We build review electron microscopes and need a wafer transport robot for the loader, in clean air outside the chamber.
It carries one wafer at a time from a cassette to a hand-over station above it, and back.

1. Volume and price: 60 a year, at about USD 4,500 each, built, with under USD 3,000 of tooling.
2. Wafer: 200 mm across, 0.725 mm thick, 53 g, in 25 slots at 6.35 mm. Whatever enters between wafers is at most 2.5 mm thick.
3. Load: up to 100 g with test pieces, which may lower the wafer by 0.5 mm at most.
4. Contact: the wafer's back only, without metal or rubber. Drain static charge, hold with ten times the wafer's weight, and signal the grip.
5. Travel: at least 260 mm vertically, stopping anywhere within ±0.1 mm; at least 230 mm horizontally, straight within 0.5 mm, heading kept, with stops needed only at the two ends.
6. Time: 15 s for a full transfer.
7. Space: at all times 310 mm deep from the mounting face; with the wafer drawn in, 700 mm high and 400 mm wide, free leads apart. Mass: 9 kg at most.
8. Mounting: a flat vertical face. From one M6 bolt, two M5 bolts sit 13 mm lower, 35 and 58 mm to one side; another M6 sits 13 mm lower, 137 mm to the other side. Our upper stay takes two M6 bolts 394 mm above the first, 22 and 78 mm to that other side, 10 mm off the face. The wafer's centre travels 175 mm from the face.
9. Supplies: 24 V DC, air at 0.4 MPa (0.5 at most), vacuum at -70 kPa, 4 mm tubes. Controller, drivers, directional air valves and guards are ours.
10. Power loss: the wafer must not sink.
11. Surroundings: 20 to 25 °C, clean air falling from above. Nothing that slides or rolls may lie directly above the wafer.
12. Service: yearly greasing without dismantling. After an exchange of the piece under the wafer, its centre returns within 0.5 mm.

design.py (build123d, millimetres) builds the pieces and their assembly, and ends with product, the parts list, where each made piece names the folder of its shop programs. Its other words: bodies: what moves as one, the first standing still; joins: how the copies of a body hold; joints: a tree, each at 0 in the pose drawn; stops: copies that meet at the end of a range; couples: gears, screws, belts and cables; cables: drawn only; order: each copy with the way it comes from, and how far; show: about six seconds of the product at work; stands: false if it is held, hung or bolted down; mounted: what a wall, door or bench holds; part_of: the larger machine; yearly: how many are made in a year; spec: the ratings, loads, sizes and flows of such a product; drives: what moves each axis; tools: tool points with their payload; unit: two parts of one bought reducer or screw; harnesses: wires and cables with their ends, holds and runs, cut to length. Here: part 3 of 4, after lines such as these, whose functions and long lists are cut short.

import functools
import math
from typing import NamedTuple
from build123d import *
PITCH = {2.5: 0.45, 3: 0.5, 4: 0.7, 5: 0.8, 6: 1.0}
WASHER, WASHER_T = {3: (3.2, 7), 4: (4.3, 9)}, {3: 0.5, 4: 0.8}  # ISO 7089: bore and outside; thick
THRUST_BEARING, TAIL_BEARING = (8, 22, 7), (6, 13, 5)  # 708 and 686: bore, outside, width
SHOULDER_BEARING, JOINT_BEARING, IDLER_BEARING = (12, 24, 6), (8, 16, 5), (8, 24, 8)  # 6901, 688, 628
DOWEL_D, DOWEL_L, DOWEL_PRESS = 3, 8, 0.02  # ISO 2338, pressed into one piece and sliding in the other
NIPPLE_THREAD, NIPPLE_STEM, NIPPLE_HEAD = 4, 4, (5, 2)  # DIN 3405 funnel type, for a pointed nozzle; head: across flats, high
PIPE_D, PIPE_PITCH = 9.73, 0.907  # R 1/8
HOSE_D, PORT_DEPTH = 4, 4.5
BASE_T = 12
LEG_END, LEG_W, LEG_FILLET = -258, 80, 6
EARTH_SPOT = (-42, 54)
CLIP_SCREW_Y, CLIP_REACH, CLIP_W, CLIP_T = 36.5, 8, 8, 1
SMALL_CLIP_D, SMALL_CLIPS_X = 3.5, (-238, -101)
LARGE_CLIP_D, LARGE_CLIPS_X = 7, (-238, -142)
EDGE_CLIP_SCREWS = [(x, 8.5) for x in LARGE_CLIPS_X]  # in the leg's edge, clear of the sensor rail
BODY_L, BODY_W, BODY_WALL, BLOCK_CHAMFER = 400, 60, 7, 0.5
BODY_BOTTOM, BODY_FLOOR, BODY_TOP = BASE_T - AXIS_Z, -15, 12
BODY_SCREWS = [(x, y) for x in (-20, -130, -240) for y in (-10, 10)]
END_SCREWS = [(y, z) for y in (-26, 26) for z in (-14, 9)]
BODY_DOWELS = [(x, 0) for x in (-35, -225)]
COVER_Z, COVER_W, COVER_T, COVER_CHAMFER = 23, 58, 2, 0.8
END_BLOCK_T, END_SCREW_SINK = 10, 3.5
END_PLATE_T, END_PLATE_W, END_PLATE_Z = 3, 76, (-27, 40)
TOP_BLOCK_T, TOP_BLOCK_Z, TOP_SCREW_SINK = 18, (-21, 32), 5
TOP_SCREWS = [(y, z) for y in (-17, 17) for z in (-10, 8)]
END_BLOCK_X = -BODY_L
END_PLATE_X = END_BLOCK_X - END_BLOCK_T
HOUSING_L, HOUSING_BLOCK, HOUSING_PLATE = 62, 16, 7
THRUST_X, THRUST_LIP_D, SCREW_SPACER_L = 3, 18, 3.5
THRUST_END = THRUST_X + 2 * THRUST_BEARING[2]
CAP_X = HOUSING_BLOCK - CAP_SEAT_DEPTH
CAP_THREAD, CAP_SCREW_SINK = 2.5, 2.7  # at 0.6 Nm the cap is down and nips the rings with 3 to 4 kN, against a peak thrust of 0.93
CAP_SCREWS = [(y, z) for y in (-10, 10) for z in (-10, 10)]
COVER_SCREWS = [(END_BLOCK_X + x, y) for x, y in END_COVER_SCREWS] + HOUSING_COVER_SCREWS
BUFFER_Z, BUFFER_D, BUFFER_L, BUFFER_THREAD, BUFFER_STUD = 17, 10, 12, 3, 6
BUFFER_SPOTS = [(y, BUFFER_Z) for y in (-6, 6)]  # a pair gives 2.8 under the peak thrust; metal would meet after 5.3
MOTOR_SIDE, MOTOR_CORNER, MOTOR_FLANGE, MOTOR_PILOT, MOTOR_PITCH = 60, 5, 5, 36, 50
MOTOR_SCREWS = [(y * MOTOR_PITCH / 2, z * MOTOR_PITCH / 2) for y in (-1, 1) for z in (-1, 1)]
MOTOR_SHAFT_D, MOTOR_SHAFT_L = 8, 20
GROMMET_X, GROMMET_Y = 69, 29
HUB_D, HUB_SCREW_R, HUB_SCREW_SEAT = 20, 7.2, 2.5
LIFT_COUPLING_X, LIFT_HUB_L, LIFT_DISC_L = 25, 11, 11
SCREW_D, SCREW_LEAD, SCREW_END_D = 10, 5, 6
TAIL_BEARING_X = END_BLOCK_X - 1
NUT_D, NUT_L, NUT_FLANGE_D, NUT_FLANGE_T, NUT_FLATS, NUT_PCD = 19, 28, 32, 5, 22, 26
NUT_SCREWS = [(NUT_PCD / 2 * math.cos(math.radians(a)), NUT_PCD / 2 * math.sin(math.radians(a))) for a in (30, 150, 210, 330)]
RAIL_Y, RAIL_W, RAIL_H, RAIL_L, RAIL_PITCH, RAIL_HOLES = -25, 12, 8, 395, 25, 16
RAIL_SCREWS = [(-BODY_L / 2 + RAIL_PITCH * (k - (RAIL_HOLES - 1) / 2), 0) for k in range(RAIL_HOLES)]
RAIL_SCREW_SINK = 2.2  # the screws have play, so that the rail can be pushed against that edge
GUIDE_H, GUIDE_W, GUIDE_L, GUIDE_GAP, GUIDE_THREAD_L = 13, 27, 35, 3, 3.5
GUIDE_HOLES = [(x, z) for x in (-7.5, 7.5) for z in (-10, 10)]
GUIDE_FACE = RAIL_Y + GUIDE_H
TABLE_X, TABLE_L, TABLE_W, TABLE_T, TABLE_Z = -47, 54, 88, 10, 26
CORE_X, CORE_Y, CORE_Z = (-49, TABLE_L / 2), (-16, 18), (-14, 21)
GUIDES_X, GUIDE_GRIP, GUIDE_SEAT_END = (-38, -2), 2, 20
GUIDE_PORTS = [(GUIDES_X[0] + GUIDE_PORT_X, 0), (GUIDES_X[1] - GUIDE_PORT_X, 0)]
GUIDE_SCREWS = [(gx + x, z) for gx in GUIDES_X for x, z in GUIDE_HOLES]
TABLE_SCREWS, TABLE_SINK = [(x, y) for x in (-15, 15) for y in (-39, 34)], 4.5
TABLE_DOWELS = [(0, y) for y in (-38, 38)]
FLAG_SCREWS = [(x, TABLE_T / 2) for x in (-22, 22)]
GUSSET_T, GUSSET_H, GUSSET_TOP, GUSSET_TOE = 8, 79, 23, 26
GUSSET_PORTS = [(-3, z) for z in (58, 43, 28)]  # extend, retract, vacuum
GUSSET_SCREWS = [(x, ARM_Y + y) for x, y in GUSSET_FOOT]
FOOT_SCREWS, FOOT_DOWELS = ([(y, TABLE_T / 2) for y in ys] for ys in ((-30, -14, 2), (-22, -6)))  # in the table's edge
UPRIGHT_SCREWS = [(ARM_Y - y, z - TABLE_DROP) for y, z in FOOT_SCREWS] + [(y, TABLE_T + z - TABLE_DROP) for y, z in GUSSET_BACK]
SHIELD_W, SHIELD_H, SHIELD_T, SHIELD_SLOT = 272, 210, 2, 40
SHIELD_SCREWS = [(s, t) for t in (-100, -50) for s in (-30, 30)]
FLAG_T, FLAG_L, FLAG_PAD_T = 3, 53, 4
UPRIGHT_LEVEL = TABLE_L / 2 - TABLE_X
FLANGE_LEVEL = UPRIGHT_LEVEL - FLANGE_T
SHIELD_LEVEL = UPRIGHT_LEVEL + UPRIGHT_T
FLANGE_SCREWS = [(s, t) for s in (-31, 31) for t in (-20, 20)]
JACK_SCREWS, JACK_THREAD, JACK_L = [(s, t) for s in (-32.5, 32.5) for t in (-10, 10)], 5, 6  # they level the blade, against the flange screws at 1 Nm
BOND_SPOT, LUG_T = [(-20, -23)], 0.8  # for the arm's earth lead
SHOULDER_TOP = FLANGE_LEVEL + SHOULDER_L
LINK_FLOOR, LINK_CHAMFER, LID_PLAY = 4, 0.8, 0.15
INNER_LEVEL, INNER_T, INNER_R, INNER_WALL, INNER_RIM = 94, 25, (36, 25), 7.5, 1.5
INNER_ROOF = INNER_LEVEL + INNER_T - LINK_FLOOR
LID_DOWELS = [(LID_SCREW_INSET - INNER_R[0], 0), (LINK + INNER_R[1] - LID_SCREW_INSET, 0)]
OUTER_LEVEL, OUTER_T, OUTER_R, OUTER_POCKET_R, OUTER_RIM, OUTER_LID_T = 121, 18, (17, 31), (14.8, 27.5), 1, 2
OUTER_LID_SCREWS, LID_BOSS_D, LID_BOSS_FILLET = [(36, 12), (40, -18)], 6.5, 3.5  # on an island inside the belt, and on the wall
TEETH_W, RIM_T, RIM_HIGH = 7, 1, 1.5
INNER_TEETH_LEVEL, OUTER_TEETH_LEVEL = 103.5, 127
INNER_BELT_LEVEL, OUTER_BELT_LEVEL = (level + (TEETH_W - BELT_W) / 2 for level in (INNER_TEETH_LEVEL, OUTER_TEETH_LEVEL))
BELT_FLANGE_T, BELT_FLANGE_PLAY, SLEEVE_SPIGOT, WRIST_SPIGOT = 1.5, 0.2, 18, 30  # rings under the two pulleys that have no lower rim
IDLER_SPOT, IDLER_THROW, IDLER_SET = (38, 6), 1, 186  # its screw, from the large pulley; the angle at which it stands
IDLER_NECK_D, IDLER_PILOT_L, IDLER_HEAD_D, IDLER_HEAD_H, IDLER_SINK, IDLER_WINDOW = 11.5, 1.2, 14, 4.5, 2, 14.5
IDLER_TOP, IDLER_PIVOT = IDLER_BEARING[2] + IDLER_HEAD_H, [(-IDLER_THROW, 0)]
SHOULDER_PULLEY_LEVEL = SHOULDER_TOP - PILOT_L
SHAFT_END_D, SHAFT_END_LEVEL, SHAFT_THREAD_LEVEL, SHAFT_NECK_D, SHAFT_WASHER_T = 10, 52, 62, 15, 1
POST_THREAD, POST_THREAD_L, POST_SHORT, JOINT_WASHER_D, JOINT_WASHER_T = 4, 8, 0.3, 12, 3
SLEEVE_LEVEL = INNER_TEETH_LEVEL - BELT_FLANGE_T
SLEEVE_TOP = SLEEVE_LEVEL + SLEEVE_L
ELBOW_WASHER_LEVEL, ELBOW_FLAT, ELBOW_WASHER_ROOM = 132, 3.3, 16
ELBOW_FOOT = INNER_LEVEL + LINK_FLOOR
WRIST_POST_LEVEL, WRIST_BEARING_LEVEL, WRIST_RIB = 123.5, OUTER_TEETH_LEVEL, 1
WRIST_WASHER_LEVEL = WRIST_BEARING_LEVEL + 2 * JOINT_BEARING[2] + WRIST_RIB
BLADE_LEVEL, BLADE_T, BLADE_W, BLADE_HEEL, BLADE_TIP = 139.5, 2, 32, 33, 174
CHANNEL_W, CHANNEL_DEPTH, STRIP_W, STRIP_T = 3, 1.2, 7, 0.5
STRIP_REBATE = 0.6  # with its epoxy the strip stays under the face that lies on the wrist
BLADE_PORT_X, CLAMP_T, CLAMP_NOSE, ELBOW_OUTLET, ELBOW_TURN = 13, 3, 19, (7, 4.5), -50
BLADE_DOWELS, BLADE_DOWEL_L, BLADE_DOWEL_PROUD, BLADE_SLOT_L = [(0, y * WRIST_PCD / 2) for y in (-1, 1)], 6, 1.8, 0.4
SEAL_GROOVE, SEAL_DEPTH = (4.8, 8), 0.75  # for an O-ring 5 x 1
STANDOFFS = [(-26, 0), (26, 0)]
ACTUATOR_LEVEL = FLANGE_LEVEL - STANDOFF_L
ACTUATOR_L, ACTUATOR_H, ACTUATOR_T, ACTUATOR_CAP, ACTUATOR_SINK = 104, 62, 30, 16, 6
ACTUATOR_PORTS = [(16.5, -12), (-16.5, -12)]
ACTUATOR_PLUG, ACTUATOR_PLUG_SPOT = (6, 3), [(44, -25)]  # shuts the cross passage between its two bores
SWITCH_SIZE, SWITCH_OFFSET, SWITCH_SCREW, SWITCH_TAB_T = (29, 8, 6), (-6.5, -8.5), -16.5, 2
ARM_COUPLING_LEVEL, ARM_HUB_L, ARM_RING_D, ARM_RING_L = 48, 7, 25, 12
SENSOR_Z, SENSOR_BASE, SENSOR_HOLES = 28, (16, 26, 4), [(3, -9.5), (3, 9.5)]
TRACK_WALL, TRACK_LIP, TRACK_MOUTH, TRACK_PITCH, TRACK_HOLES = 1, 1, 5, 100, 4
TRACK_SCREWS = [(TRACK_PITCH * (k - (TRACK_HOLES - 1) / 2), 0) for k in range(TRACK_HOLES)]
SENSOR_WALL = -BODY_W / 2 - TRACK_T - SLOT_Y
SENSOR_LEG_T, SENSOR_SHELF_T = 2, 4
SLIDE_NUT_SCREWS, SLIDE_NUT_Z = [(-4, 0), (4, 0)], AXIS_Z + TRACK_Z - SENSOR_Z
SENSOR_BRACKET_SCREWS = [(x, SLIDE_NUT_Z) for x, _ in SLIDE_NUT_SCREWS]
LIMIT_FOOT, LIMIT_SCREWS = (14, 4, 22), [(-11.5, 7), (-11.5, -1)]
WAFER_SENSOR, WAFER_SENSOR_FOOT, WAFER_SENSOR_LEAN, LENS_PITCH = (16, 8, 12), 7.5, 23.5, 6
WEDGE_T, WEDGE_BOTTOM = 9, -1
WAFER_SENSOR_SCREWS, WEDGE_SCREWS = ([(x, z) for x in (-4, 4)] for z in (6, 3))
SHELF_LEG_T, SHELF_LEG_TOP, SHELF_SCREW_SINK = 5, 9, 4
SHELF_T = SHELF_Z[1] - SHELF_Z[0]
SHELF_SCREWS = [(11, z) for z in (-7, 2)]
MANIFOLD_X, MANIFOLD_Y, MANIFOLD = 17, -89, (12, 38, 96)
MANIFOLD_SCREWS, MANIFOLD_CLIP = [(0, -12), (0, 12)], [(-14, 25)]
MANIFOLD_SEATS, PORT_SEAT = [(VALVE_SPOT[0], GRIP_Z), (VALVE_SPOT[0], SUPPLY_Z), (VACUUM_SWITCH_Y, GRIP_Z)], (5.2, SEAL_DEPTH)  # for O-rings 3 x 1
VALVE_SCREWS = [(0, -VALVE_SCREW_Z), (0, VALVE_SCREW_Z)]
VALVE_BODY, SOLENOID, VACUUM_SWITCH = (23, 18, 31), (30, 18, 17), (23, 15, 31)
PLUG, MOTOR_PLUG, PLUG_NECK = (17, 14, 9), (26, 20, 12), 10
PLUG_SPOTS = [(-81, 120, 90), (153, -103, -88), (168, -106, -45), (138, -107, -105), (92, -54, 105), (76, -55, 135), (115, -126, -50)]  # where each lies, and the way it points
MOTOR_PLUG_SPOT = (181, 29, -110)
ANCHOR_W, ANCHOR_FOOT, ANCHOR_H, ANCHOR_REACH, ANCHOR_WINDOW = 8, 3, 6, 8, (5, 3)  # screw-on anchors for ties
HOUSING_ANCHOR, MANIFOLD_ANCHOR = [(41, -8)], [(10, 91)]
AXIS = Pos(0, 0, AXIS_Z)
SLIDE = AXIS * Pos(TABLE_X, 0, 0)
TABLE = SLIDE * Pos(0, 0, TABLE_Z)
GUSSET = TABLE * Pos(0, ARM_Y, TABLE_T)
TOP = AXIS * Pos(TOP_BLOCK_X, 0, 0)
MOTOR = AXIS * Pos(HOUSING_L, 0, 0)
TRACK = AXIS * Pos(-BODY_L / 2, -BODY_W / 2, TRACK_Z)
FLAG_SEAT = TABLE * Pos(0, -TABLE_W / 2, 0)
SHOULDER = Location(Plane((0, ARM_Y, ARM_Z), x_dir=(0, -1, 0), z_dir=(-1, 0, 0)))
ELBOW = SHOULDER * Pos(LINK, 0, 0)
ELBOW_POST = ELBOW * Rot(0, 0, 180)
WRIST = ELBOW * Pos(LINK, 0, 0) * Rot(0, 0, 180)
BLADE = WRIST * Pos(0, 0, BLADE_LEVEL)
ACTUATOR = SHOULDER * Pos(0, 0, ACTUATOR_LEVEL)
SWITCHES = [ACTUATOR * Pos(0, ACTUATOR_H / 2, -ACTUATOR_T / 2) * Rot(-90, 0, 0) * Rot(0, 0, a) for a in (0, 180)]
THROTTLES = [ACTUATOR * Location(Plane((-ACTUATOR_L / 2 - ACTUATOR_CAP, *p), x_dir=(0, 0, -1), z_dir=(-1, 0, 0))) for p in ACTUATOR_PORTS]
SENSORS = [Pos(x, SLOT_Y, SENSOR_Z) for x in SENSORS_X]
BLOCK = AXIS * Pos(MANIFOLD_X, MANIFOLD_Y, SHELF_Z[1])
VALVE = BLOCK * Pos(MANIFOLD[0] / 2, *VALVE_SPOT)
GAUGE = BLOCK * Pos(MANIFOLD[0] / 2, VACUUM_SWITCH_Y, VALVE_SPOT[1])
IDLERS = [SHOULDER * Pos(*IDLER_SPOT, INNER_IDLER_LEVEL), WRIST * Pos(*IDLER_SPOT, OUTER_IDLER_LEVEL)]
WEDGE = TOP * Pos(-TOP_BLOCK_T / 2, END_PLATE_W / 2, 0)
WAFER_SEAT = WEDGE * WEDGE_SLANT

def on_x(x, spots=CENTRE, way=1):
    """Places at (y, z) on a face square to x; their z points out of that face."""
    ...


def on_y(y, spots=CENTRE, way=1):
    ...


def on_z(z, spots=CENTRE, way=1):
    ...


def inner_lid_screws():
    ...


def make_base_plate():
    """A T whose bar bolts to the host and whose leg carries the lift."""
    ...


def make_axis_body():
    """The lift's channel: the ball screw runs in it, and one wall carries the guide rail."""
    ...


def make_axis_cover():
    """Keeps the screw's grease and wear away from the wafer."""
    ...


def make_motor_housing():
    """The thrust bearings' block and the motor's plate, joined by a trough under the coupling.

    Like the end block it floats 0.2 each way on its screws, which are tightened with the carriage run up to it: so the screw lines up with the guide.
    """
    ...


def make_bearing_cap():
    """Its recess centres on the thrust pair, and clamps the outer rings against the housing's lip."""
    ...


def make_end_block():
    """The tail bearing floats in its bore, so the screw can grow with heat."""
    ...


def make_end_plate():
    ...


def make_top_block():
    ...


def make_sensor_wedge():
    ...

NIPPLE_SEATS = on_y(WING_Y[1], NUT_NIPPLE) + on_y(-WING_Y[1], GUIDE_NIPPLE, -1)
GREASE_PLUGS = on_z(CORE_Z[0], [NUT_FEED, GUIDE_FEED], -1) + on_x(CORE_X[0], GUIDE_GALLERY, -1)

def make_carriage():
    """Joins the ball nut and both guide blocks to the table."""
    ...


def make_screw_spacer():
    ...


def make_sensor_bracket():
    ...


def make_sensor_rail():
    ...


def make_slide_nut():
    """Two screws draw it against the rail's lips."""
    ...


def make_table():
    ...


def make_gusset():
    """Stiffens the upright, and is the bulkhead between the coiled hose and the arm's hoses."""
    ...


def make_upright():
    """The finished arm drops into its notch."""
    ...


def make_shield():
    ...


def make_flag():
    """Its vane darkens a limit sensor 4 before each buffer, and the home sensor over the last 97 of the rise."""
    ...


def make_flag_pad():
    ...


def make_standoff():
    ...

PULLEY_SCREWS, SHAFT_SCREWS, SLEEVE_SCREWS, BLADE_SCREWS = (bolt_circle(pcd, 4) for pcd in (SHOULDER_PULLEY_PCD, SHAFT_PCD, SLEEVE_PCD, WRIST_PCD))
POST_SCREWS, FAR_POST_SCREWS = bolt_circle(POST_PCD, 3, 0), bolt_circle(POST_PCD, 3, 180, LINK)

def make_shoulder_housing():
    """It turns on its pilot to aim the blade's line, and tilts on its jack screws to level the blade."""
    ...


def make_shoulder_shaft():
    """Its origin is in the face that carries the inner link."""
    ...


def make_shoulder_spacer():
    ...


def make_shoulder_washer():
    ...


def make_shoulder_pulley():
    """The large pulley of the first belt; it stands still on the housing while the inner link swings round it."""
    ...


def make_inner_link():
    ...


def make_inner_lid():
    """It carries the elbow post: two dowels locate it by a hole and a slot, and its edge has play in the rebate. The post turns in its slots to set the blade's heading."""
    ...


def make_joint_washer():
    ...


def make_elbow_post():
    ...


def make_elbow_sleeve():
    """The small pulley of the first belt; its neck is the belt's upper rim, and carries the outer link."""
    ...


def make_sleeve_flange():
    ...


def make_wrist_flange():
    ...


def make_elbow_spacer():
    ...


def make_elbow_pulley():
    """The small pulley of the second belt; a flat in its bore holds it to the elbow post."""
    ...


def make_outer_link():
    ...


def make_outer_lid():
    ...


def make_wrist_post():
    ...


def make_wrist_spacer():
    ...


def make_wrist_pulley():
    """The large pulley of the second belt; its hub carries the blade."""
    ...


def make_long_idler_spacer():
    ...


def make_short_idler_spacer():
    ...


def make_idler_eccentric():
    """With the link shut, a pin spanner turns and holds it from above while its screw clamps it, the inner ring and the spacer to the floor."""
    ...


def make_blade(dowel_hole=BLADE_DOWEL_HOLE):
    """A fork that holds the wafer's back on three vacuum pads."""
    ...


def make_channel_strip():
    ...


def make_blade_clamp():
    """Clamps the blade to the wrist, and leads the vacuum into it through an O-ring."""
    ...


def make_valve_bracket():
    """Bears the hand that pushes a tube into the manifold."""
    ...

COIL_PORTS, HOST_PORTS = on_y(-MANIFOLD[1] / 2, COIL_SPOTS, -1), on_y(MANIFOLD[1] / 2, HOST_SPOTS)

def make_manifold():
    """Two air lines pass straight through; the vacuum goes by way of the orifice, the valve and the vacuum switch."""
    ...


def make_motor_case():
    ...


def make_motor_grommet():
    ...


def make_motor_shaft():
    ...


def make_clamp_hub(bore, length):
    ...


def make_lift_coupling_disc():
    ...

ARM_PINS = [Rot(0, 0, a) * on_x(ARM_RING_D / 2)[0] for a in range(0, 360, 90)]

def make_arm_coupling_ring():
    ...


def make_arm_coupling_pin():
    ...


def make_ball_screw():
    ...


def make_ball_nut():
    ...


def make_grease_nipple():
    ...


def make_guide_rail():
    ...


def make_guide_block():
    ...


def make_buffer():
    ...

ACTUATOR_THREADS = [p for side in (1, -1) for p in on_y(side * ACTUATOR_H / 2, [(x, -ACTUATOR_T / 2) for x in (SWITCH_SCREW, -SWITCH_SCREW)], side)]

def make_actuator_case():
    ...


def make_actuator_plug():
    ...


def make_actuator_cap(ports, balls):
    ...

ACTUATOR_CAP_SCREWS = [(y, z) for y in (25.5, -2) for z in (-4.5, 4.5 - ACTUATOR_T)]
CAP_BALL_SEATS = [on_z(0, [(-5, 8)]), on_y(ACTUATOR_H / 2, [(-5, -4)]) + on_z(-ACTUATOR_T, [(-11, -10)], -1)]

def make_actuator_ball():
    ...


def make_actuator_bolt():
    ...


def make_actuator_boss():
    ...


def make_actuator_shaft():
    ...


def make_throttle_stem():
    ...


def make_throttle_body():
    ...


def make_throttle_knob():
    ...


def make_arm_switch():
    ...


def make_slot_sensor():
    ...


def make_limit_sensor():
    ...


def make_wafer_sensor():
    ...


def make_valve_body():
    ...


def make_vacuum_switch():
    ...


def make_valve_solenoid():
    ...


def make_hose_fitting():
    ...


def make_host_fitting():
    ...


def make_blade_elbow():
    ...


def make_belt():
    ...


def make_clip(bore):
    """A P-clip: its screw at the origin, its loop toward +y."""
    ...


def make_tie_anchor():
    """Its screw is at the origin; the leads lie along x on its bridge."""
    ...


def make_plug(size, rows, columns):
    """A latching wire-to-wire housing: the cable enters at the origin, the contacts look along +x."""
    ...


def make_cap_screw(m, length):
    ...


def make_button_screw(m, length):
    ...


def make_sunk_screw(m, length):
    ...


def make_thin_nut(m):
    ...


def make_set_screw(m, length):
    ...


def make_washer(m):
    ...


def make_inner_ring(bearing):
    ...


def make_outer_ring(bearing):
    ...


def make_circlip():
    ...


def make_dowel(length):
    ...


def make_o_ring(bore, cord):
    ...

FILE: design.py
# ================================================================ places of repeated parts
DOWELS = [*on_z(BASE_T, BODY_DOWELS), *(TABLE * p for p in on_z(0, TABLE_DOWELS) + on_x(-TABLE_L / 2, FOOT_DOWELS)),
          *(SHOULDER * p for p in on_z(ELBOW_FOOT, LID_DOWELS))]
LIFT_HUBS = [AXIS * p for p in on_x(LIFT_COUPLING_X) + on_x(LIFT_COUPLING_X + LIFT_HUB_L + LIFT_DISC_L)]
ARM_HUBS = [SHOULDER * Pos(0, 0, ARM_COUPLING_LEVEL + z) * Rot(0, 180, 0) for z in (-ARM_RING_L / 2, ARM_RING_L / 2 + ARM_HUB_L)]
THRUST_SEATS = [AXIS * on_x(THRUST_X + k * THRUST_BEARING[2])[0] for k in (0, 1)]
TAIL_SEAT = AXIS * on_x(TAIL_BEARING_X, way=-1)[0]
SHOULDER_SEATS = [SHOULDER * Pos(0, 0, z) for z in (FLANGE_LEVEL, SHOULDER_TOP - SHOULDER_BEARING[2])]
ELBOW_SEATS = [ELBOW * Pos(0, 0, z) for z in (SLEEVE_LEVEL, SLEEVE_TOP - JOINT_BEARING[2])]
WRIST_SEATS = [WRIST * Pos(0, 0, z) for z in (WRIST_BEARING_LEVEL, WRIST_WASHER_LEVEL - JOINT_BEARING[2])]
JOINT_WASHERS = [ELBOW * Pos(0, 0, ELBOW_WASHER_LEVEL), WRIST * Pos(0, 0, WRIST_WASHER_LEVEL)]
IDLER_SEATS = [p * Rot(0, 0, IDLER_SET) * Pos(IDLER_THROW, 0, 0) for p in IDLERS]
ACTUATOR_CAPS = [ACTUATOR * Pos(-ACTUATOR_L / 2, 0, 0), ACTUATOR * Pos(ACTUATOR_L / 2, 0, -ACTUATOR_T) * Rot(0, 180, 0)]
GUSSET_OUTLETS = [GUSSET * p for p in on_y(GUSSET_T / 2, GUSSET_PORTS)]
GUSSET_INLETS = [GUSSET * p for p in on_y(-GUSSET_T / 2, GUSSET_PORTS, -1)]
SMALL_CLIPS = [Pos(x, CLIP_SCREW_Y, BASE_T) for x in SMALL_CLIPS_X]
LARGE_CLIPS = on_y(-LEG_W / 2, EDGE_CLIP_SCREWS, -1)
ACTUATOR_CLIPS = [ACTUATOR * p * Rot(0, 0, 180) for p in ACTUATOR_THREADS[2:]]
COIL_CLIPS = [ACTUATOR_CLIPS[1], BLOCK * on_x(MANIFOLD[0] / 2, MANIFOLD_CLIP)[0] * Rot(0, 0, 90)]
BOND = SHOULDER * on_z(FLANGE_LEVEL, BOND_SPOT, -1)[0]
HOSE_CLIPS = [SHOULDER * Pos(*spot, SHIELD_LEVEL + SHIELD_T) * Rot(0, 0, 180) for spot in SHIELD_SCREWS[:2]]
ANCHORS = [AXIS * on_y(-BODY_W / 2, HOUSING_ANCHOR, -1)[0], BLOCK * on_x(MANIFOLD[0] / 2, MANIFOLD_ANCHOR)[0] * Rot(0, 0, 180)]
PLUGS = [Pos(x, y, PLUG[2] / 2) * Rot(0, 0, turn) for x, y, turn in PLUG_SPOTS]
MOTOR_SOCKET = Pos(*MOTOR_PLUG_SPOT[:2], MOTOR_PLUG[2] / 2) * Rot(0, 0, MOTOR_PLUG_SPOT[2])
BLADE_ELBOW = BLADE * Pos(BLADE_PORT_X, 0, BLADE_T + CLAMP_T) * Rot(0, 0, ELBOW_TURN)

if __name__ == "__main__":
    assembly = Compound(children=[
        Location() * make_base_plate(),  # Base plate-1
        AXIS * make_axis_body(),  # Axis body-1
        *[AXIS * p * make_sunk_screw(4, 12) for p in on_z(BODY_FLOOR, BODY_SCREWS)],  # Body screw
        AXIS * Pos(0, RAIL_Y, 0) * make_guide_rail(),  # Guide rail-1
        *[AXIS * p * make_button_screw(4, 8) for p in on_y(RAIL_SCREW_SINK - BODY_W / 2, RAIL_SCREWS, -1)],  # Rail screw
        *[SLIDE * Pos(x, RAIL_Y, 0) * Rot(0, turn, 0) * make_guide_block() for x, turn in zip(GUIDES_X, (0, 180))],  # Guide block
        *[SLIDE * p * make_o_ring(3, 1) for p in on_y(GUIDE_FACE - SEAL_DEPTH / 2, GUIDE_PORTS)],  # Guide seal
        SLIDE * make_carriage(),  # Carriage-1
        *[SLIDE * p * make_cap_screw(3, 5) for p in on_y(GUIDE_FACE + GUIDE_GRIP, GUIDE_SCREWS)],  # Guide screw
        AXIS * on_x(0)[0] * make_ball_screw(),  # Ball screw-1
        SLIDE * on_x(CORE_X[1])[0] * make_ball_nut(),  # Ball nut-1
        *[SLIDE * p * make_button_screw(3, 10) for p in on_x(CORE_X[1] + NUT_FLANGE_T, NUT_SCREWS)],  # Nut screw
        *[SLIDE * p * make_grease_nipple() for p in NIPPLE_SEATS],  # Grease nipple
        *[SLIDE * p * make_set_screw(NIPPLE_THREAD, NIPPLE_STEM) for p in GREASE_PLUGS],  # Grease plug
        *[p * Pos(0, 0, -DOWEL_L / 2) * make_dowel(DOWEL_L) for p in DOWELS],  # Dowel
        AXIS * make_motor_housing(),  # Motor housing-1
        *[AXIS * p * make_cap_screw(3, 25) for p in on_x(HOUSING_BLOCK, END_SCREWS)],  # Housing screw
        *[p * make_inner_ring(THRUST_BEARING) for p in THRUST_SEATS],  # Thrust bearing inner
        *[p * make_outer_ring(THRUST_BEARING) for p in THRUST_SEATS],  # Thrust bearing outer
        AXIS * on_x(CAP_X)[0] * make_bearing_cap(),  # Bearing cap-1
        *[AXIS * p * make_cap_screw(CAP_THREAD, 18) for p in on_x(CAP_SCREW_SINK, CAP_SCREWS, -1)],  # Cap screw
        AXIS * on_x(THRUST_END)[0] * make_screw_spacer(),  # Screw spacer-1
        AXIS * on_x(THRUST_END + SCREW_SPACER_L)[0] * make_thin_nut(8),  # Screw locknut-1
        AXIS * Pos(END_BLOCK_X, 0, 0) * make_end_block(),  # End block-1
        *[AXIS * p * make_cap_screw(3, 16) for p in on_x(END_PLATE_X + END_SCREW_SINK, END_SCREWS, -1)],  # End screw
        TAIL_SEAT * make_inner_ring(TAIL_BEARING),  # Tail bearing inner-1
        TAIL_SEAT * make_outer_ring(TAIL_BEARING),  # Tail bearing outer-1
        TAIL_SEAT * Pos(0, 0, TAIL_BEARING[2]) * make_circlip(),  # Circlip-1
        *[AXIS * p * make_buffer() for p in on_x(0, BUFFER_SPOTS, -1) + on_x(END_BLOCK_X, BUFFER_SPOTS)],  # Buffer
        AXIS * Pos(END_PLATE_X, 0, 0) * make_end_plate(),  # End plate-1
        TOP * make_top_block(),  # Top block-1
        *[TOP * p * make_cap_screw(4, 25) for p in on_x(TOP_SCREW_SINK - TOP_BLOCK_T, TOP_SCREWS, -1)],  # Top screw
        AXIS * Pos(0, 0, COVER_Z) * make_axis_cover(),  # Axis cover-1
        *[AXIS * p * make_button_screw(3, 8) for p in on_z(COVER_Z + COVER_T, COVER_SCREWS)],  # Cover screw
        MOTOR * make_motor_case(),  # Motor case-1
        MOTOR * Pos(GROMMET_X, GROMMET_Y, 0) * make_motor_grommet(),  # Motor grommet-1
        MOTOR * on_x(0)[0] * make_motor_shaft(),  # Motor shaft-1
        *[MOTOR * p * make_cap_screw(4, 12) for p in on_x(MOTOR_FLANGE, MOTOR_SCREWS)],  # Motor screw
        LIFT_HUBS[0] * make_clamp_hub(SCREW_END_D, LIFT_HUB_L),  # Screw hub-1
        LIFT_HUBS[0] * Pos(0, 0, LIFT_HUB_L) * make_lift_coupling_disc(),  # Lift coupling disc-1
        LIFT_HUBS[1] * make_clamp_hub(MOTOR_SHAFT_D, LIFT_HUB_L),  # Motor hub-1
        *[p * on_y(HUB_SCREW_SEAT, [(HUB_SCREW_R, LIFT_HUB_L / 2)])[0] * make_cap_screw(2.5, 8) for p in LIFT_HUBS],  # Lift hub screw

        TABLE * make_table(),  # Table-1
        *[TABLE * p * make_cap_screw(4, 16) for p in on_z(TABLE_T - TABLE_SINK, TABLE_SCREWS)],  # Table screw
        GUSSET * make_gusset(),  # Gusset-1
        *[TABLE * p * make_cap_screw(4, 12) for p in on_z(TABLE_SINK, GUSSET_SCREWS, -1)],  # Gusset screw
        SHOULDER * Pos(0, 0, UPRIGHT_LEVEL) * make_upright(),  # Upright-1
        *[SHOULDER * p * make_cap_screw(4, 12) for p in on_z(SHIELD_LEVEL - TABLE_SINK, UPRIGHT_SCREWS)],  # Upright screw
        SHOULDER * Pos(0, 0, SHIELD_LEVEL) * make_shield(),  # Shield-1
        *[SHOULDER * p * make_button_screw(3, 10) for p in on_z(SHIELD_LEVEL + SHIELD_T, SHIELD_SCREWS[2:])],  # Shield screw
        *[p * Pos(0, 0, 2 * CLIP_T) * make_button_screw(3, 10) for p in HOSE_CLIPS],  # Shield screw
        *[p * make_clip(HOSE_D) for p in HOSE_CLIPS],  # Hose clip
        FLAG_SEAT * make_flag_pad(),  # Flag pad-1
        FLAG_SEAT * Pos(0, -FLAG_PAD_T, 0) * make_flag(),  # Flag-1
        *[FLAG_SEAT * p * make_button_screw(3, 12) for p in on_y(-FLAG_PAD_T - FLAG_T, FLAG_SCREWS, -1)],  # Flag screw

        SHOULDER * Pos(0, 0, FLANGE_LEVEL) * make_shoulder_housing(),  # Shoulder housing-1
        *[SHOULDER * p * make_washer(4) for p in on_z(FLANGE_LEVEL, FLANGE_SCREWS, -1)],  # Flange washer
        *[SHOULDER * p * make_cap_screw(4, 14) for p in on_z(FLANGE_LEVEL - WASHER_T[4], FLANGE_SCREWS, -1)],  # Flange screw
        *[SHOULDER * p * make_set_screw(JACK_THREAD, JACK_L) for p in on_z(UPRIGHT_LEVEL - JACK_L, JACK_SCREWS, -1)],  # Jack screw
        BOND * Pos(0, 0, LUG_T) * make_button_screw(3, 4),  # Bond screw-1
        *[p * make_inner_ring(SHOULDER_BEARING) for p in SHOULDER_SEATS],  # Shoulder bearing inner
        *[p * make_outer_ring(SHOULDER_BEARING) for p in SHOULDER_SEATS],  # Shoulder bearing outer
        SHOULDER * Pos(0, 0, INNER_ROOF) * make_shoulder_shaft(),  # Shoulder shaft-1
        SHOULDER_SEATS[0] * Pos(0, 0, SHOULDER_BEARING[2]) * make_shoulder_spacer(),  # Shoulder spacer-1
        SHOULDER * on_z(FLANGE_LEVEL, way=-1)[0] * make_shoulder_washer(),  # Shoulder washer-1
        SHOULDER * on_z(FLANGE_LEVEL - SHAFT_WASHER_T, way=-1)[0] * make_thin_nut(12),  # Shoulder locknut-1

        SHOULDER * Pos(0, 0, SHOULDER_PULLEY_LEVEL) * make_shoulder_pulley(),  # Shoulder pulley-1
        *[SHOULDER * p * make_sunk_screw(3, 12) for p in on_z(INNER_TEETH_LEVEL + TEETH_W, PULLEY_SCREWS)],  # Pulley screw
        SHOULDER * Pos(0, 0, INNER_LEVEL) * make_inner_link(),  # Inner link-1
        *[SHOULDER * p * make_sunk_screw(3, 8) for p in on_z(INNER_LEVEL + INNER_T, SHAFT_SCREWS)],  # Shaft screw
        SHOULDER * Pos(0, 0, INNER_LEVEL) * make_inner_lid(),  # Inner lid-1
        *[SHOULDER * p * make_button_screw(3, 10) for p in on_z(INNER_LEVEL, inner_lid_screws(), -1)],  # Inner lid screw
        ELBOW_POST * Pos(0, 0, ELBOW_FOOT) * make_elbow_post(),  # Elbow post-1
        *[ELBOW_POST * p * make_washer(3) for p in on_z(INNER_LEVEL, POST_SCREWS, -1)],  # Elbow post washer
        *[ELBOW_POST * p * make_button_screw(3, 8) for p in on_z(INNER_LEVEL - WASHER_T[3], POST_SCREWS, -1)],  # Elbow post screw
        *[p * make_inner_ring(JOINT_BEARING) for p in ELBOW_SEATS],  # Elbow bearing inner
        *[p * make_outer_ring(JOINT_BEARING) for p in ELBOW_SEATS],  # Elbow bearing outer
        ELBOW_SEATS[0] * Pos(0, 0, JOINT_BEARING[2]) * make_elbow_spacer(),  # Elbow spacer-1
        ELBOW_SEATS[0] * make_elbow_sleeve(),  # Elbow sleeve-1
        ELBOW_SEATS[0] * make_sleeve_flange(),  # Sleeve flange-1
        ELBOW_POST * Pos(0, 0, SLEEVE_TOP) * make_elbow_pulley(),  # Elbow pulley-1
        *[p * make_joint_washer() for p in JOINT_WASHERS],  # Joint washer
        *[p * Pos(0, 0, JOINT_WASHER_T) * make_sunk_screw(POST_THREAD, 10) for p in JOINT_WASHERS],  # Joint screw
        ELBOW * Pos(0, 0, OUTER_LEVEL) * make_outer_link(),  # Outer link-1
        *[ELBOW * p * make_sunk_screw(2.5, 8) for p in on_z(OUTER_LEVEL + LINK_FLOOR, SLEEVE_SCREWS)],  # Sleeve screw
        ELBOW * Pos(0, 0, OUTER_LEVEL + OUTER_T - OUTER_LID_T) * make_outer_lid(),  # Outer lid-1
        *[ELBOW * p * make_sunk_screw(2.5, 8) for p in on_z(OUTER_LEVEL + OUTER_T, OUTER_LID_SCREWS)],  # Outer lid screw
        WRIST * Pos(0, 0, WRIST_POST_LEVEL) * make_wrist_post(),  # Wrist post-1
        *[WRIST * p * make_sunk_screw(2.5, 5) for p in on_z(OUTER_LEVEL, POST_SCREWS, -1)],  # Wrist post screw
        *[p * make_inner_ring(JOINT_BEARING) for p in WRIST_SEATS],  # Wrist bearing inner
        *[p * make_outer_ring(JOINT_BEARING) for p in WRIST_SEATS],  # Wrist bearing outer
        WRIST_SEATS[0] * Pos(0, 0, JOINT_BEARING[2]) * make_wrist_spacer(),  # Wrist spacer-1
        WRIST_SEATS[0] * make_wrist_pulley(),  # Wrist pulley-1
        WRIST_SEATS[0] * Pos(0, 0, -BELT_FLANGE_T) * make_wrist_flange(),  # Wrist flange-1
        *[p * make_belt() for p in (SHOULDER * Pos(0, 0, INNER_BELT_LEVEL), WRIST * Pos(0, 0, OUTER_BELT_LEVEL))],  # Belt
        *[p * make_inner_ring(IDLER_BEARING) for p in IDLER_SEATS],  # Idler bearing inner
        *[p * make_outer_ring(IDLER_BEARING) for p in IDLER_SEATS],  # Idler bearing outer
        IDLER_SEATS[0] * on_z(0, way=-1)[0] * make_long_idler_spacer(),  # Long idler spacer-1
        IDLER_SEATS[1] * on_z(0, way=-1)[0] * make_short_idler_spacer(),  # Short idler spacer-1
        *[p * make_idler_eccentric() for p in IDLER_SEATS],  # Idler eccentric
        IDLERS[0] * Pos(0, 0, IDLER_TOP - IDLER_SINK) * make_button_screw(3, 20),  # Long idler screw-1
        IDLERS[1] * Pos(0, 0, IDLER_TOP - IDLER_SINK) * make_button_screw(3, 16),  # Short idler screw-1
        *[BLADE * p * make_dowel(BLADE_DOWEL_L) for p in on_z(BLADE_DOWEL_PROUD, BLADE_DOWELS, -1)],  # Blade dowel
        BLADE * make_blade(),  # Blade-1
        BLADE * Pos(0, 0, STRIP_REBATE - STRIP_T) * make_channel_strip(),  # Channel strip-1
        BLADE * Pos(0, 0, BLADE_T) * make_blade_clamp(),  # Blade clamp-1
        BLADE * Pos(BLADE_PORT_X, 0, BLADE_T + SEAL_DEPTH / 2) * make_o_ring(5, 1),  # Blade seal-1
        *[BLADE * p * make_sunk_screw(3, 10) for p in on_z(BLADE_T + CLAMP_T, BLADE_SCREWS)],  # Blade screw
        BLADE_ELBOW * make_blade_elbow(),  # Blade elbow-1

        *[SHOULDER * p * Rot(0, 0, turn) * make_standoff() for p, turn in zip(on_z(ACTUATOR_LEVEL, STANDOFFS), (90, 0))],  # Standoff
        *[SHOULDER * p * make_sunk_screw(4, 12) for p in on_z(UPRIGHT_LEVEL, STANDOFFS)],  # Standoff screw
        ACTUATOR * make_actuator_case(),  # Actuator case-1
        ACTUATOR_CAPS[0] * make_actuator_cap(ACTUATOR_PORTS, CAP_BALL_SEATS[0]),  # Actuator port cap-1
        ACTUATOR_CAPS[1] * make_actuator_cap([], CAP_BALL_SEATS[1]),  # Actuator end cap-1
        *[cap * p * make_actuator_bolt() for cap in ACTUATOR_CAPS for p in on_x(-ACTUATOR_CAP, ACTUATOR_CAP_SCREWS, -1)],  # Actuator bolt
        ACTUATOR * on_y(ACTUATOR_H / 2, ACTUATOR_PLUG_SPOT)[0] * make_actuator_plug(),  # Actuator plug-1
        *[cap * p * make_actuator_ball() for cap, balls in zip(ACTUATOR_CAPS, CAP_BALL_SEATS) for p in balls],  # Actuator ball
        ACTUATOR * make_actuator_boss(),  # Actuator boss-1
        ACTUATOR * make_actuator_shaft(),  # Actuator shaft-1
        *[ACTUATOR * p * make_cap_screw(5, 30) for p in on_z(ACTUATOR_SINK - ACTUATOR_T, STANDOFFS, -1)],  # Actuator screw
        *[p * make_clamp_hub(SHAFT_END_D, ARM_HUB_L) for p in ARM_HUBS],  # Arm hub
        SHOULDER * Pos(0, 0, ARM_COUPLING_LEVEL) * make_arm_coupling_ring(),  # Arm coupling ring-1
        *[SHOULDER * Pos(0, 0, ARM_COUPLING_LEVEL) * p * make_arm_coupling_pin() for p in ARM_PINS],  # Arm coupling pin
        *[p * on_y(HUB_SCREW_SEAT, [(HUB_SCREW_R, ARM_HUB_L / 2)])[0] * make_cap_screw(2.5, 8) for p in ARM_HUBS],  # Arm hub screw
        *[p * make_throttle_stem() for p in THROTTLES],  # Throttle stem
        *[p * make_throttle_body() for p in THROTTLES],  # Throttle body
        *[p * make_throttle_knob() for p in THROTTLES],  # Throttle knob
        *[p * make_arm_switch() for p in SWITCHES],  # Arm switch
        *[p * Pos(SWITCH_SCREW, 0, SWITCH_TAB_T) * make_washer(3) for p in SWITCHES],  # Switch washer
        *[p * Pos(SWITCH_SCREW, 0, SWITCH_TAB_T + WASHER_T[3]) * make_button_screw(3, 6) for p in SWITCHES],  # Switch screw

        TRACK * make_sensor_rail(),  # Sensor rail-1
        *[TRACK * p * make_button_screw(2.5, 6) for p in on_y(-TRACK_WALL, TRACK_SCREWS, -1)],  # Sensor rail screw
        *[p * Pos(0, SENSOR_WALL + TRACK_LIP, SLIDE_NUT_Z) * make_slide_nut() for p in SENSORS],  # Slide nut
        *[p * make_sensor_bracket() for p in SENSORS],  # Sensor bracket
        *[s * p * make_button_screw(3, 6) for s in SENSORS for p in on_y(SENSOR_WALL - SENSOR_LEG_T, SENSOR_BRACKET_SCREWS, -1)],  # Sensor bracket screw
        *[p * make_slot_sensor() for p in SENSORS],  # Slot sensor
        *[s * p * make_button_screw(3, 8) for s in SENSORS for p in on_z(SENSOR_BASE[2], SENSOR_HOLES)],  # Sensor screw
        TOP * Pos(0, -END_PLATE_W / 2, 0) * make_limit_sensor(),  # Limit sensor-1
        *[TOP * p * make_button_screw(3, 10) for p in on_y(-END_PLATE_W / 2 - LIMIT_FOOT[1], LIMIT_SCREWS, -1)],  # Limit screw
        WEDGE * make_sensor_wedge(),  # Sensor wedge-1
        *[WEDGE * p * make_button_screw(3, 14) for p in on_y(WEDGE_T, WEDGE_SCREWS)],  # Wedge screw
        WAFER_SEAT * make_wafer_sensor(),  # Wafer sensor-1
        *[WAFER_SEAT * p * make_button_screw(3, 14) for p in on_y(WAFER_SENSOR[1], WAFER_SENSOR_SCREWS)],  # Wafer sensor screw
        AXIS * make_valve_bracket(),  # Valve bracket-1
        *[AXIS * p * make_cap_screw(4, 12) for p in on_y(-BODY_W / 2 - SHELF_LEG_T, SHELF_SCREWS, -1)],  # Valve bracket screw
        BLOCK * make_manifold(),  # Manifold-1
        *[BLOCK * p * make_cap_screw(4, 10) for p in on_z(SHELF_SCREW_SINK - SHELF_T, MANIFOLD_SCREWS, -1)],  # Manifold screw
        *[BLOCK * p * make_o_ring(3, 1) for p in on_x(MANIFOLD[0] / 2 - SEAL_DEPTH / 2, MANIFOLD_SEATS)],  # Port seal
        VALVE * make_valve_body(),  # Valve body-1
        VALVE * Pos(VALVE_BODY[0], 0, 0) * make_valve_solenoid(),  # Valve solenoid-1
        GAUGE * make_vacuum_switch(),  # Vacuum switch-1
        *[unit * p * make_cap_screw(3, 30) for unit in (VALVE, GAUGE) for p in on_x(VALVE_BODY[0], VALVE_SCREWS)],  # Valve screw
        *[p * make_hose_fitting() for p in GUSSET_OUTLETS + GUSSET_INLETS + [BLOCK * p for p in COIL_PORTS]],  # Hose fitting
        *[BLOCK * p * make_host_fitting() for p in HOST_PORTS],  # Host fitting
        *[p * make_clip(SMALL_CLIP_D) for p in SMALL_CLIPS],  # Small clip
        *[p * make_clip(LARGE_CLIP_D) for p in LARGE_CLIPS + ACTUATOR_CLIPS[:1]],  # Large clip
        *[p * make_clip(HOSE_D) for p in COIL_CLIPS],  # Coil clip
        *[p * Pos(0, 0, 2 * CLIP_T) * make_button_screw(3, 6) for p in ACTUATOR_CLIPS],  # Actuator clip screw
        *[p * Pos(0, 0, 2 * CLIP_T) * make_button_screw(3, 8) for p in SMALL_CLIPS + LARGE_CLIPS + COIL_CLIPS[1:]],  # Clip screw
        *[p * make_tie_anchor() for p in ANCHORS],  # Tie anchor
        *[p * Pos(0, 0, ANCHOR_FOOT) * make_button_screw(3, 8) for p in ANCHORS],  # Anchor screw
        Pos(*EARTH_SPOT, BASE_T) * make_button_screw(4, 8),  # Earth screw-1
        *[p * make_plug(PLUG, 2, 2) for p in PLUGS],  # Plug
        MOTOR_SOCKET * make_plug(MOTOR_PLUG, 2, 4),  # Motor plug-1
    ])


# ================================================================ the product
def copies(name, count, first=1):
    return [f"{name}-{k}" for k in range(first, first + count)]


def point(place, *at):
    return [round(v, 3) for v in (place * Pos(*at or (0, 0, 0))).position]


def heading(place, *way):
    return [round(b - a, 3) for a, b in zip(point(place), point(place, *way))]


def threads(places, d, depth, pitch=None, male=False):
    return [{"male": male, "d": d, "pitch": pitch or PITCH[d], "from": point(p), "to": point(p, 0, 0, -depth)} for p in places]


def hub_thread(length):
    return threads(on_y(-0.5, [(HUB_SCREW_R, length / 2)]), 2.5, 6)


def put(names, way=None, travel=40):
    step = {"put": [names] if isinstance(names, str) else names}
    return step | {"from": way, "travel": travel} if way else step


def rings(name, k):
    return [f"{name} bearing inner-{k}", f"{name} bearing outer-{k}"]


PX, NX, PY, NY, PZ, NZ = [1, 0, 0], [-1, 0, 0], [0, 1, 0], [0, -1, 0], [0, 0, 1], [0, 0, -1]
ALUMINIUM, LINK_ALLOY, SHEET_ALLOY, PROFILE_ALLOY = "aluminium 6061-T6", "aluminium 7075-T6", "aluminium 5052-H32", "aluminium 6063-T6"
STAINLESS, STAINLESS_SHEET = "stainless steel 303", "stainless steel 304"
ALUMINA = "ceramic Al2O3"  # the grey grade that leads static charge away
BLACK, CLEAR, NICKEL, BRIGHT = "black anodised", "anodised aluminium", "nickel", "stainless steel"

MADE = {
    "Base plate": ("aluminium tooling plate", NICKEL), "Axis body": (ALUMINIUM, BLACK), "Axis cover": (PROFILE_ALLOY, BLACK),
    "Motor housing": (ALUMINIUM, BLACK), "Bearing cap": (STAINLESS, BRIGHT), "Screw spacer": (STAINLESS, BRIGHT),
    "End block": (ALUMINIUM, BLACK), "End plate": (SHEET_ALLOY, CLEAR), "Top block": (ALUMINIUM, NICKEL),
    "Carriage": (ALUMINIUM, BLACK), "Sensor bracket": (ALUMINIUM, BLACK), "Valve bracket": (ALUMINIUM, CLEAR),
    "Manifold": (ALUMINIUM, CLEAR), "Table": (ALUMINIUM, CLEAR), "Gusset": (ALUMINIUM, CLEAR), "Upright": (ALUMINIUM, CLEAR),
    "Shield": (SHEET_ALLOY, CLEAR), "Flag": (STAINLESS_SHEET, BRIGHT), "Standoff": (STAINLESS, BRIGHT),
    "Shoulder housing": (STAINLESS, BRIGHT), "Shoulder shaft": (STAINLESS, BRIGHT), "Shoulder spacer": (STAINLESS, BRIGHT),
    "Shoulder washer": (STAINLESS, BRIGHT), "Shoulder pulley": (ALUMINIUM, CLEAR), "Inner link": (LINK_ALLOY, NICKEL),
    "Inner lid": (LINK_ALLOY, NICKEL), "Elbow post": (STAINLESS, BRIGHT), "Elbow spacer": (STAINLESS, BRIGHT),
    "Elbow sleeve": (ALUMINIUM, NICKEL), "Elbow pulley": (LINK_ALLOY, CLEAR), "Outer link": (LINK_ALLOY, NICKEL),
    "Outer lid": (SHEET_ALLOY, NICKEL), "Wrist post": (STAINLESS, BRIGHT), "Wrist spacer": (STAINLESS, BRIGHT),
    "Wrist pulley": (ALUMINIUM, NICKEL), "Long idler spacer": (STAINLESS, BRIGHT), "Short idler spacer": (STAINLESS, BRIGHT),
    "Blade": (ALUMINA, "grey ceramic"), "Channel strip": (ALUMINA, "grey ceramic"), "Blade clamp": (ALUMINIUM, CLEAR),
    "Sensor rail": (PROFILE_ALLOY, CLEAR), "Slide nut": (STAINLESS_SHEET, BRIGHT), "Flag pad": (SHEET_ALLOY, CLEAR),
    "Idler eccentric": (STAINLESS, BRIGHT), "Joint washer": (STAINLESS, BRIGHT),
    "Sleeve flange": (SHEET_ALLOY, CLEAR), "Wrist flange": (SHEET_ALLOY, CLEAR), "Sensor wedge": (ALUMINIUM, BLACK),
}

# stainless; all that ride on the lift or turn are set with a clean-room threadlocker
FASTENERS = {
    "Body screw": "ISO10642 M4x12", "Rail screw": "ISO7380 M4x8", "Guide screw": "ISO4762 M3x5", "Nut screw": "ISO7380 M3x10",
    "Dowel": "ISO2338 3x8", "Housing screw": "ISO4762 M3x25", "Cap screw": "ISO4762 M2.5x18", "Screw locknut": "ISO4035 M8x0.75",
    "End screw": "ISO4762 M3x16", "Circlip": "DIN6799 5", "Top screw": "ISO4762 M4x25", "Motor screw": "ISO4762 M4x12",
    "Lift hub screw": "ISO4762 M2.5x8", "Table screw": "ISO4762 M4x16", "Gusset screw": "ISO4762 M4x12", "Upright screw": "ISO4762 M4x12",
    "Shield screw": "ISO7380 M3x10", "Flag screw": "ISO7380 M3x12", "Flange screw": "ISO4762 M4x14", "Shoulder locknut": "ISO4035 M12x1",
    "Pulley screw": "ISO10642 M3x12", "Shaft screw": "ISO10642 M3x8", "Inner lid screw": "ISO7380 M3x10", "Elbow post screw": "ISO7380 M3x8",
    "Joint screw": "ISO10642 M4x10", "Sleeve screw": "ISO10642 M2.5x8", "Outer lid screw": "ISO10642 M2.5x8", "Wrist post screw": "ISO10642 M2.5x5",
    "Long idler screw": "ISO7380 M3x20", "Short idler screw": "ISO7380 M3x16", "Blade dowel": "ISO2338 3x6", "Blade screw": "ISO10642 M3x10",
    "Standoff screw": "ISO10642 M4x12", "Actuator screw": "ISO4762 M5x30", "Arm hub screw": "ISO4762 M2.5x8", "Switch screw": "ISO7380 M3x6",
    "Sensor bracket screw": "ISO7380 M3x6", "Sensor screw": "ISO7380 M3x8", "Limit screw": "ISO7380 M3x10", "Wafer sensor screw": "ISO7380 M3x14",
    "Valve bracket screw": "ISO4762 M4x12", "Manifold screw": "ISO4762 M4x10", "Valve screw": "ISO4762 M3x30", "Clip screw": "ISO7380 M3x8",
    "Actuator clip screw": "ISO7380 M3x6", "Earth screw": "ISO7380 M4x8", "Sensor rail screw": "ISO7380 M2.5x6", "Switch washer": "ISO7089 M3",
    "Anchor screw": "ISO7380 M3x8", "Flange washer": "ISO7089 M4", "Jack screw": "ISO4026 M5x6", "Bond screw": "ISO7380 M3x4",
    "Elbow post washer": "ISO7089 M3", "Grease plug": "ISO4026 M4x4", "Wedge screw": "ISO7380 M3x14",
}
# the thrust bearings are a matched pair, back to back: clamping their rings preloads them
# those of the arm's joints have conductive grease: charge runs from the blade through them and the nickelled links to the earth lead
BEARINGS = {"Thrust": "angular contact ball bearing 708 (8 x 22 x 7)", "Tail": "BEARING 686", "Shoulder": "BEARING 6901",
            "Elbow": "BEARING 688", "Wrist": "BEARING 688", "Idler": "ball bearing 628 (8 x 24 x 8)"}

STEPPER = "five-phase stepper motor, 60 mm frame, 0.83 Nm, 1.4 A, with 24 V 6 W power-off brake"
BALL_SCREW = "ball screw 10 x 5 with compact flanged nut and wipers, ends machined"
BALL_GUIDE = "miniature linear ball guide size 12, black chrome, tapped rail 395 long, two blocks with wipers and top grease adapters flush with the mounting face"
ROTARY = "pneumatic rotary actuator, double rack, bore 20, 180 degrees, 1.8 Nm at 0.5 MPa"
OLDHAM = "Oldham coupling 20 x 33, clamp hubs, bores 6 and 8"
UNIVERSAL = "universal-lateral coupling 25 x 26, clamp hubs, bores 10"
THROTTLE = "meter-out speed controller, elbow, R1/8 to 4 mm tube"
SOLENOID_VALVE = "three-port solenoid valve for vacuum, 24 V 2 W"

UNITS = {
    "Motor case": {"bought": STEPPER, "finish": "black paint", "grams": 1075},
    "Motor grommet": {"bought": STEPPER, "finish": "#8c2f22 plastic", "grams": 1},
    "Motor shaft": {"bought": STEPPER, "finish": "steel", "grams": 26},
    "Ball screw": {"bought": BALL_SCREW, "finish": "steel", "grams": 240,
                   "threads": threads(on_z(LIFT_COUPLING_X - 0.5), THRUST_BEARING[0], 6.5, 0.75, True)},
    "Ball nut": {"bought": BALL_SCREW, "finish": "steel", "grams": 65},
    "Grease nipple": {"bought": "grease nipple DIN 3405, funnel type, M4", "finish": "blackened steel", "grams": 0.6,
                      "threads": threads(on_z(0), NIPPLE_THREAD, NIPPLE_STEM, male=True)},
    "Guide rail": {"bought": BALL_GUIDE, "finish": "blackened steel", "grams": 255, "threads": threads(on_y(0, RAIL_SCREWS, -1), 4, 6)},
    "Guide block": {"bought": BALL_GUIDE, "finish": "blackened steel", "grams": 35, "threads": threads(on_y(GUIDE_H, GUIDE_HOLES), 3, GUIDE_THREAD_L)},
    "Buffer": {"bought": "urethane buffer 10 x 12, 90 Shore A, on a steel stud M3 x 6", "material": "rubber PU", "finish": "black rubber", "grams": 1,
               "threads": threads(on_z(0), BUFFER_THREAD, BUFFER_STUD, male=True)},
    "Screw hub": {"bought": OLDHAM, "finish": "aluminium", "grams": 8, "threads": hub_thread(LIFT_HUB_L)},
    "Motor hub": {"bought": OLDHAM, "finish": "aluminium", "grams": 7, "threads": hub_thread(LIFT_HUB_L)},
    "Lift coupling disc": {"bought": OLDHAM, "finish": "#1f6fc4 plastic", "grams": 4},
    "Arm hub": {"bought": UNIVERSAL, "finish": "aluminium", "grams": 5, "threads": hub_thread(ARM_HUB_L)},
    "Arm coupling ring": {"bought": UNIVERSAL, "finish": "black plastic", "grams": 6},
    "Arm coupling pin": {"bought": UNIVERSAL, "finish": "brass", "grams": 0.3},
    "Belt": {"bought": "toothed belt 264-3GT-6, urethane with aramid cords", "material": "rubber PU", "finish": "black rubber", "grams": 4},
    "Actuator case": {"bought": ROTARY, "finish": CLEAR, "grams": 480,
                      "threads": threads(ACTUATOR_THREADS, 3, 5)},
    "Actuator port cap": {"bought": ROTARY, "finish": BLACK, "grams": 60,
                          "threads": threads(on_x(-ACTUATOR_CAP, ACTUATOR_PORTS, -1), PIPE_D, 8, PIPE_PITCH)},
    "Actuator end cap": {"bought": ROTARY, "finish": BLACK, "grams": 60},
    "Actuator bolt": {"bought": ROTARY, "finish": BRIGHT, "grams": 1},
    "Actuator plug": {"bought": ROTARY, "finish": BRIGHT, "grams": 0.5},
    "Actuator ball": {"bought": ROTARY, "finish": BRIGHT, "grams": 0.1},
    "Actuator boss": {"bought": ROTARY, "finish": BLACK, "grams": 4},
    "Actuator shaft": {"bought": ROTARY, "finish": BRIGHT, "grams": 33},
    "Throttle stem": {"bought": THROTTLE, "finish": NICKEL, "grams": 12, "threads": threads(on_z(0), PIPE_D, 6, PIPE_PITCH, True)},
    "Throttle body": {"bought": THROTTLE, "finish": "#dcdcd8 plastic", "grams": 3},
    "Throttle knob": {"bought": THROTTLE, "finish": "blackened steel", "grams": 2},
    "Arm switch": {"bought": "reed position switch 24 V 40 mA, two-wire, with lead", "finish": "black plastic", "grams": 4},
    "Slot sensor": {"bought": "optical slot sensor, L shape, slot 5, 24 V 35 mA, with lead", "finish": "black plastic", "grams": 4},
    "Limit sensor": {"bought": "optical slot sensor, side mount, slot 5, 24 V 35 mA, with lead", "finish": "black plastic", "grams": 3},
    "Wafer sensor": {"bought": "reflective optical sensor for wafer edges, range 60, 24 V 30 mA, with lead", "finish": "black plastic", "grams": 6},
    "Valve body": {"bought": SOLENOID_VALVE, "finish": "aluminium", "grams": 30},
    "Valve solenoid": {"bought": SOLENOID_VALVE, "finish": "black plastic", "grams": 45},
    "Vacuum switch": {"bought": "vacuum switch 0 to -101 kPa, 24 V 20 mA, flange mount, with lead", "finish": "#c8c8c4 plastic", "grams": 25},
    "Hose fitting": {"bought": "hose fitting M5 to 4 mm tube, with gasket", "finish": NICKEL, "grams": 2, "threads": threads(on_z(0), 5, 3.5, male=True)},
    "Host fitting": {"bought": "push-in fitting M5 to 4 mm tube, with gasket", "finish": NICKEL, "grams": 3, "threads": threads(on_z(0), 5, 3.5, male=True)},
    "Blade elbow": {"bought": "hose elbow M3 to 4 mm tube, with gasket", "finish": BRIGHT, "grams": 2, "threads": threads(on_z(0), 3, 2.5, male=True)},
    "Blade seal": {"bought": "ORING 5x1", "material": "rubber FKM"},
    "Port seal": {"bought": "ORING 3x1", "material": "rubber FKM"},
    "Guide seal": {"bought": "ORING 3x1", "material": "rubber FKM"},
    "Small clip": {"bought": "nylon P-clip 3.5", "material": "PA6", "finish": "#d5dde0 plastic", "grams": 0.4},
    "Hose clip": {"bought": "nylon P-clip 4", "material": "PA6", "finish": "#d5dde0 plastic", "grams": 0.4},
    "Coil clip": {"bought": "nylon P-clip 4", "material": "PA6", "finish": "#d5dde0 plastic", "grams": 0.4},
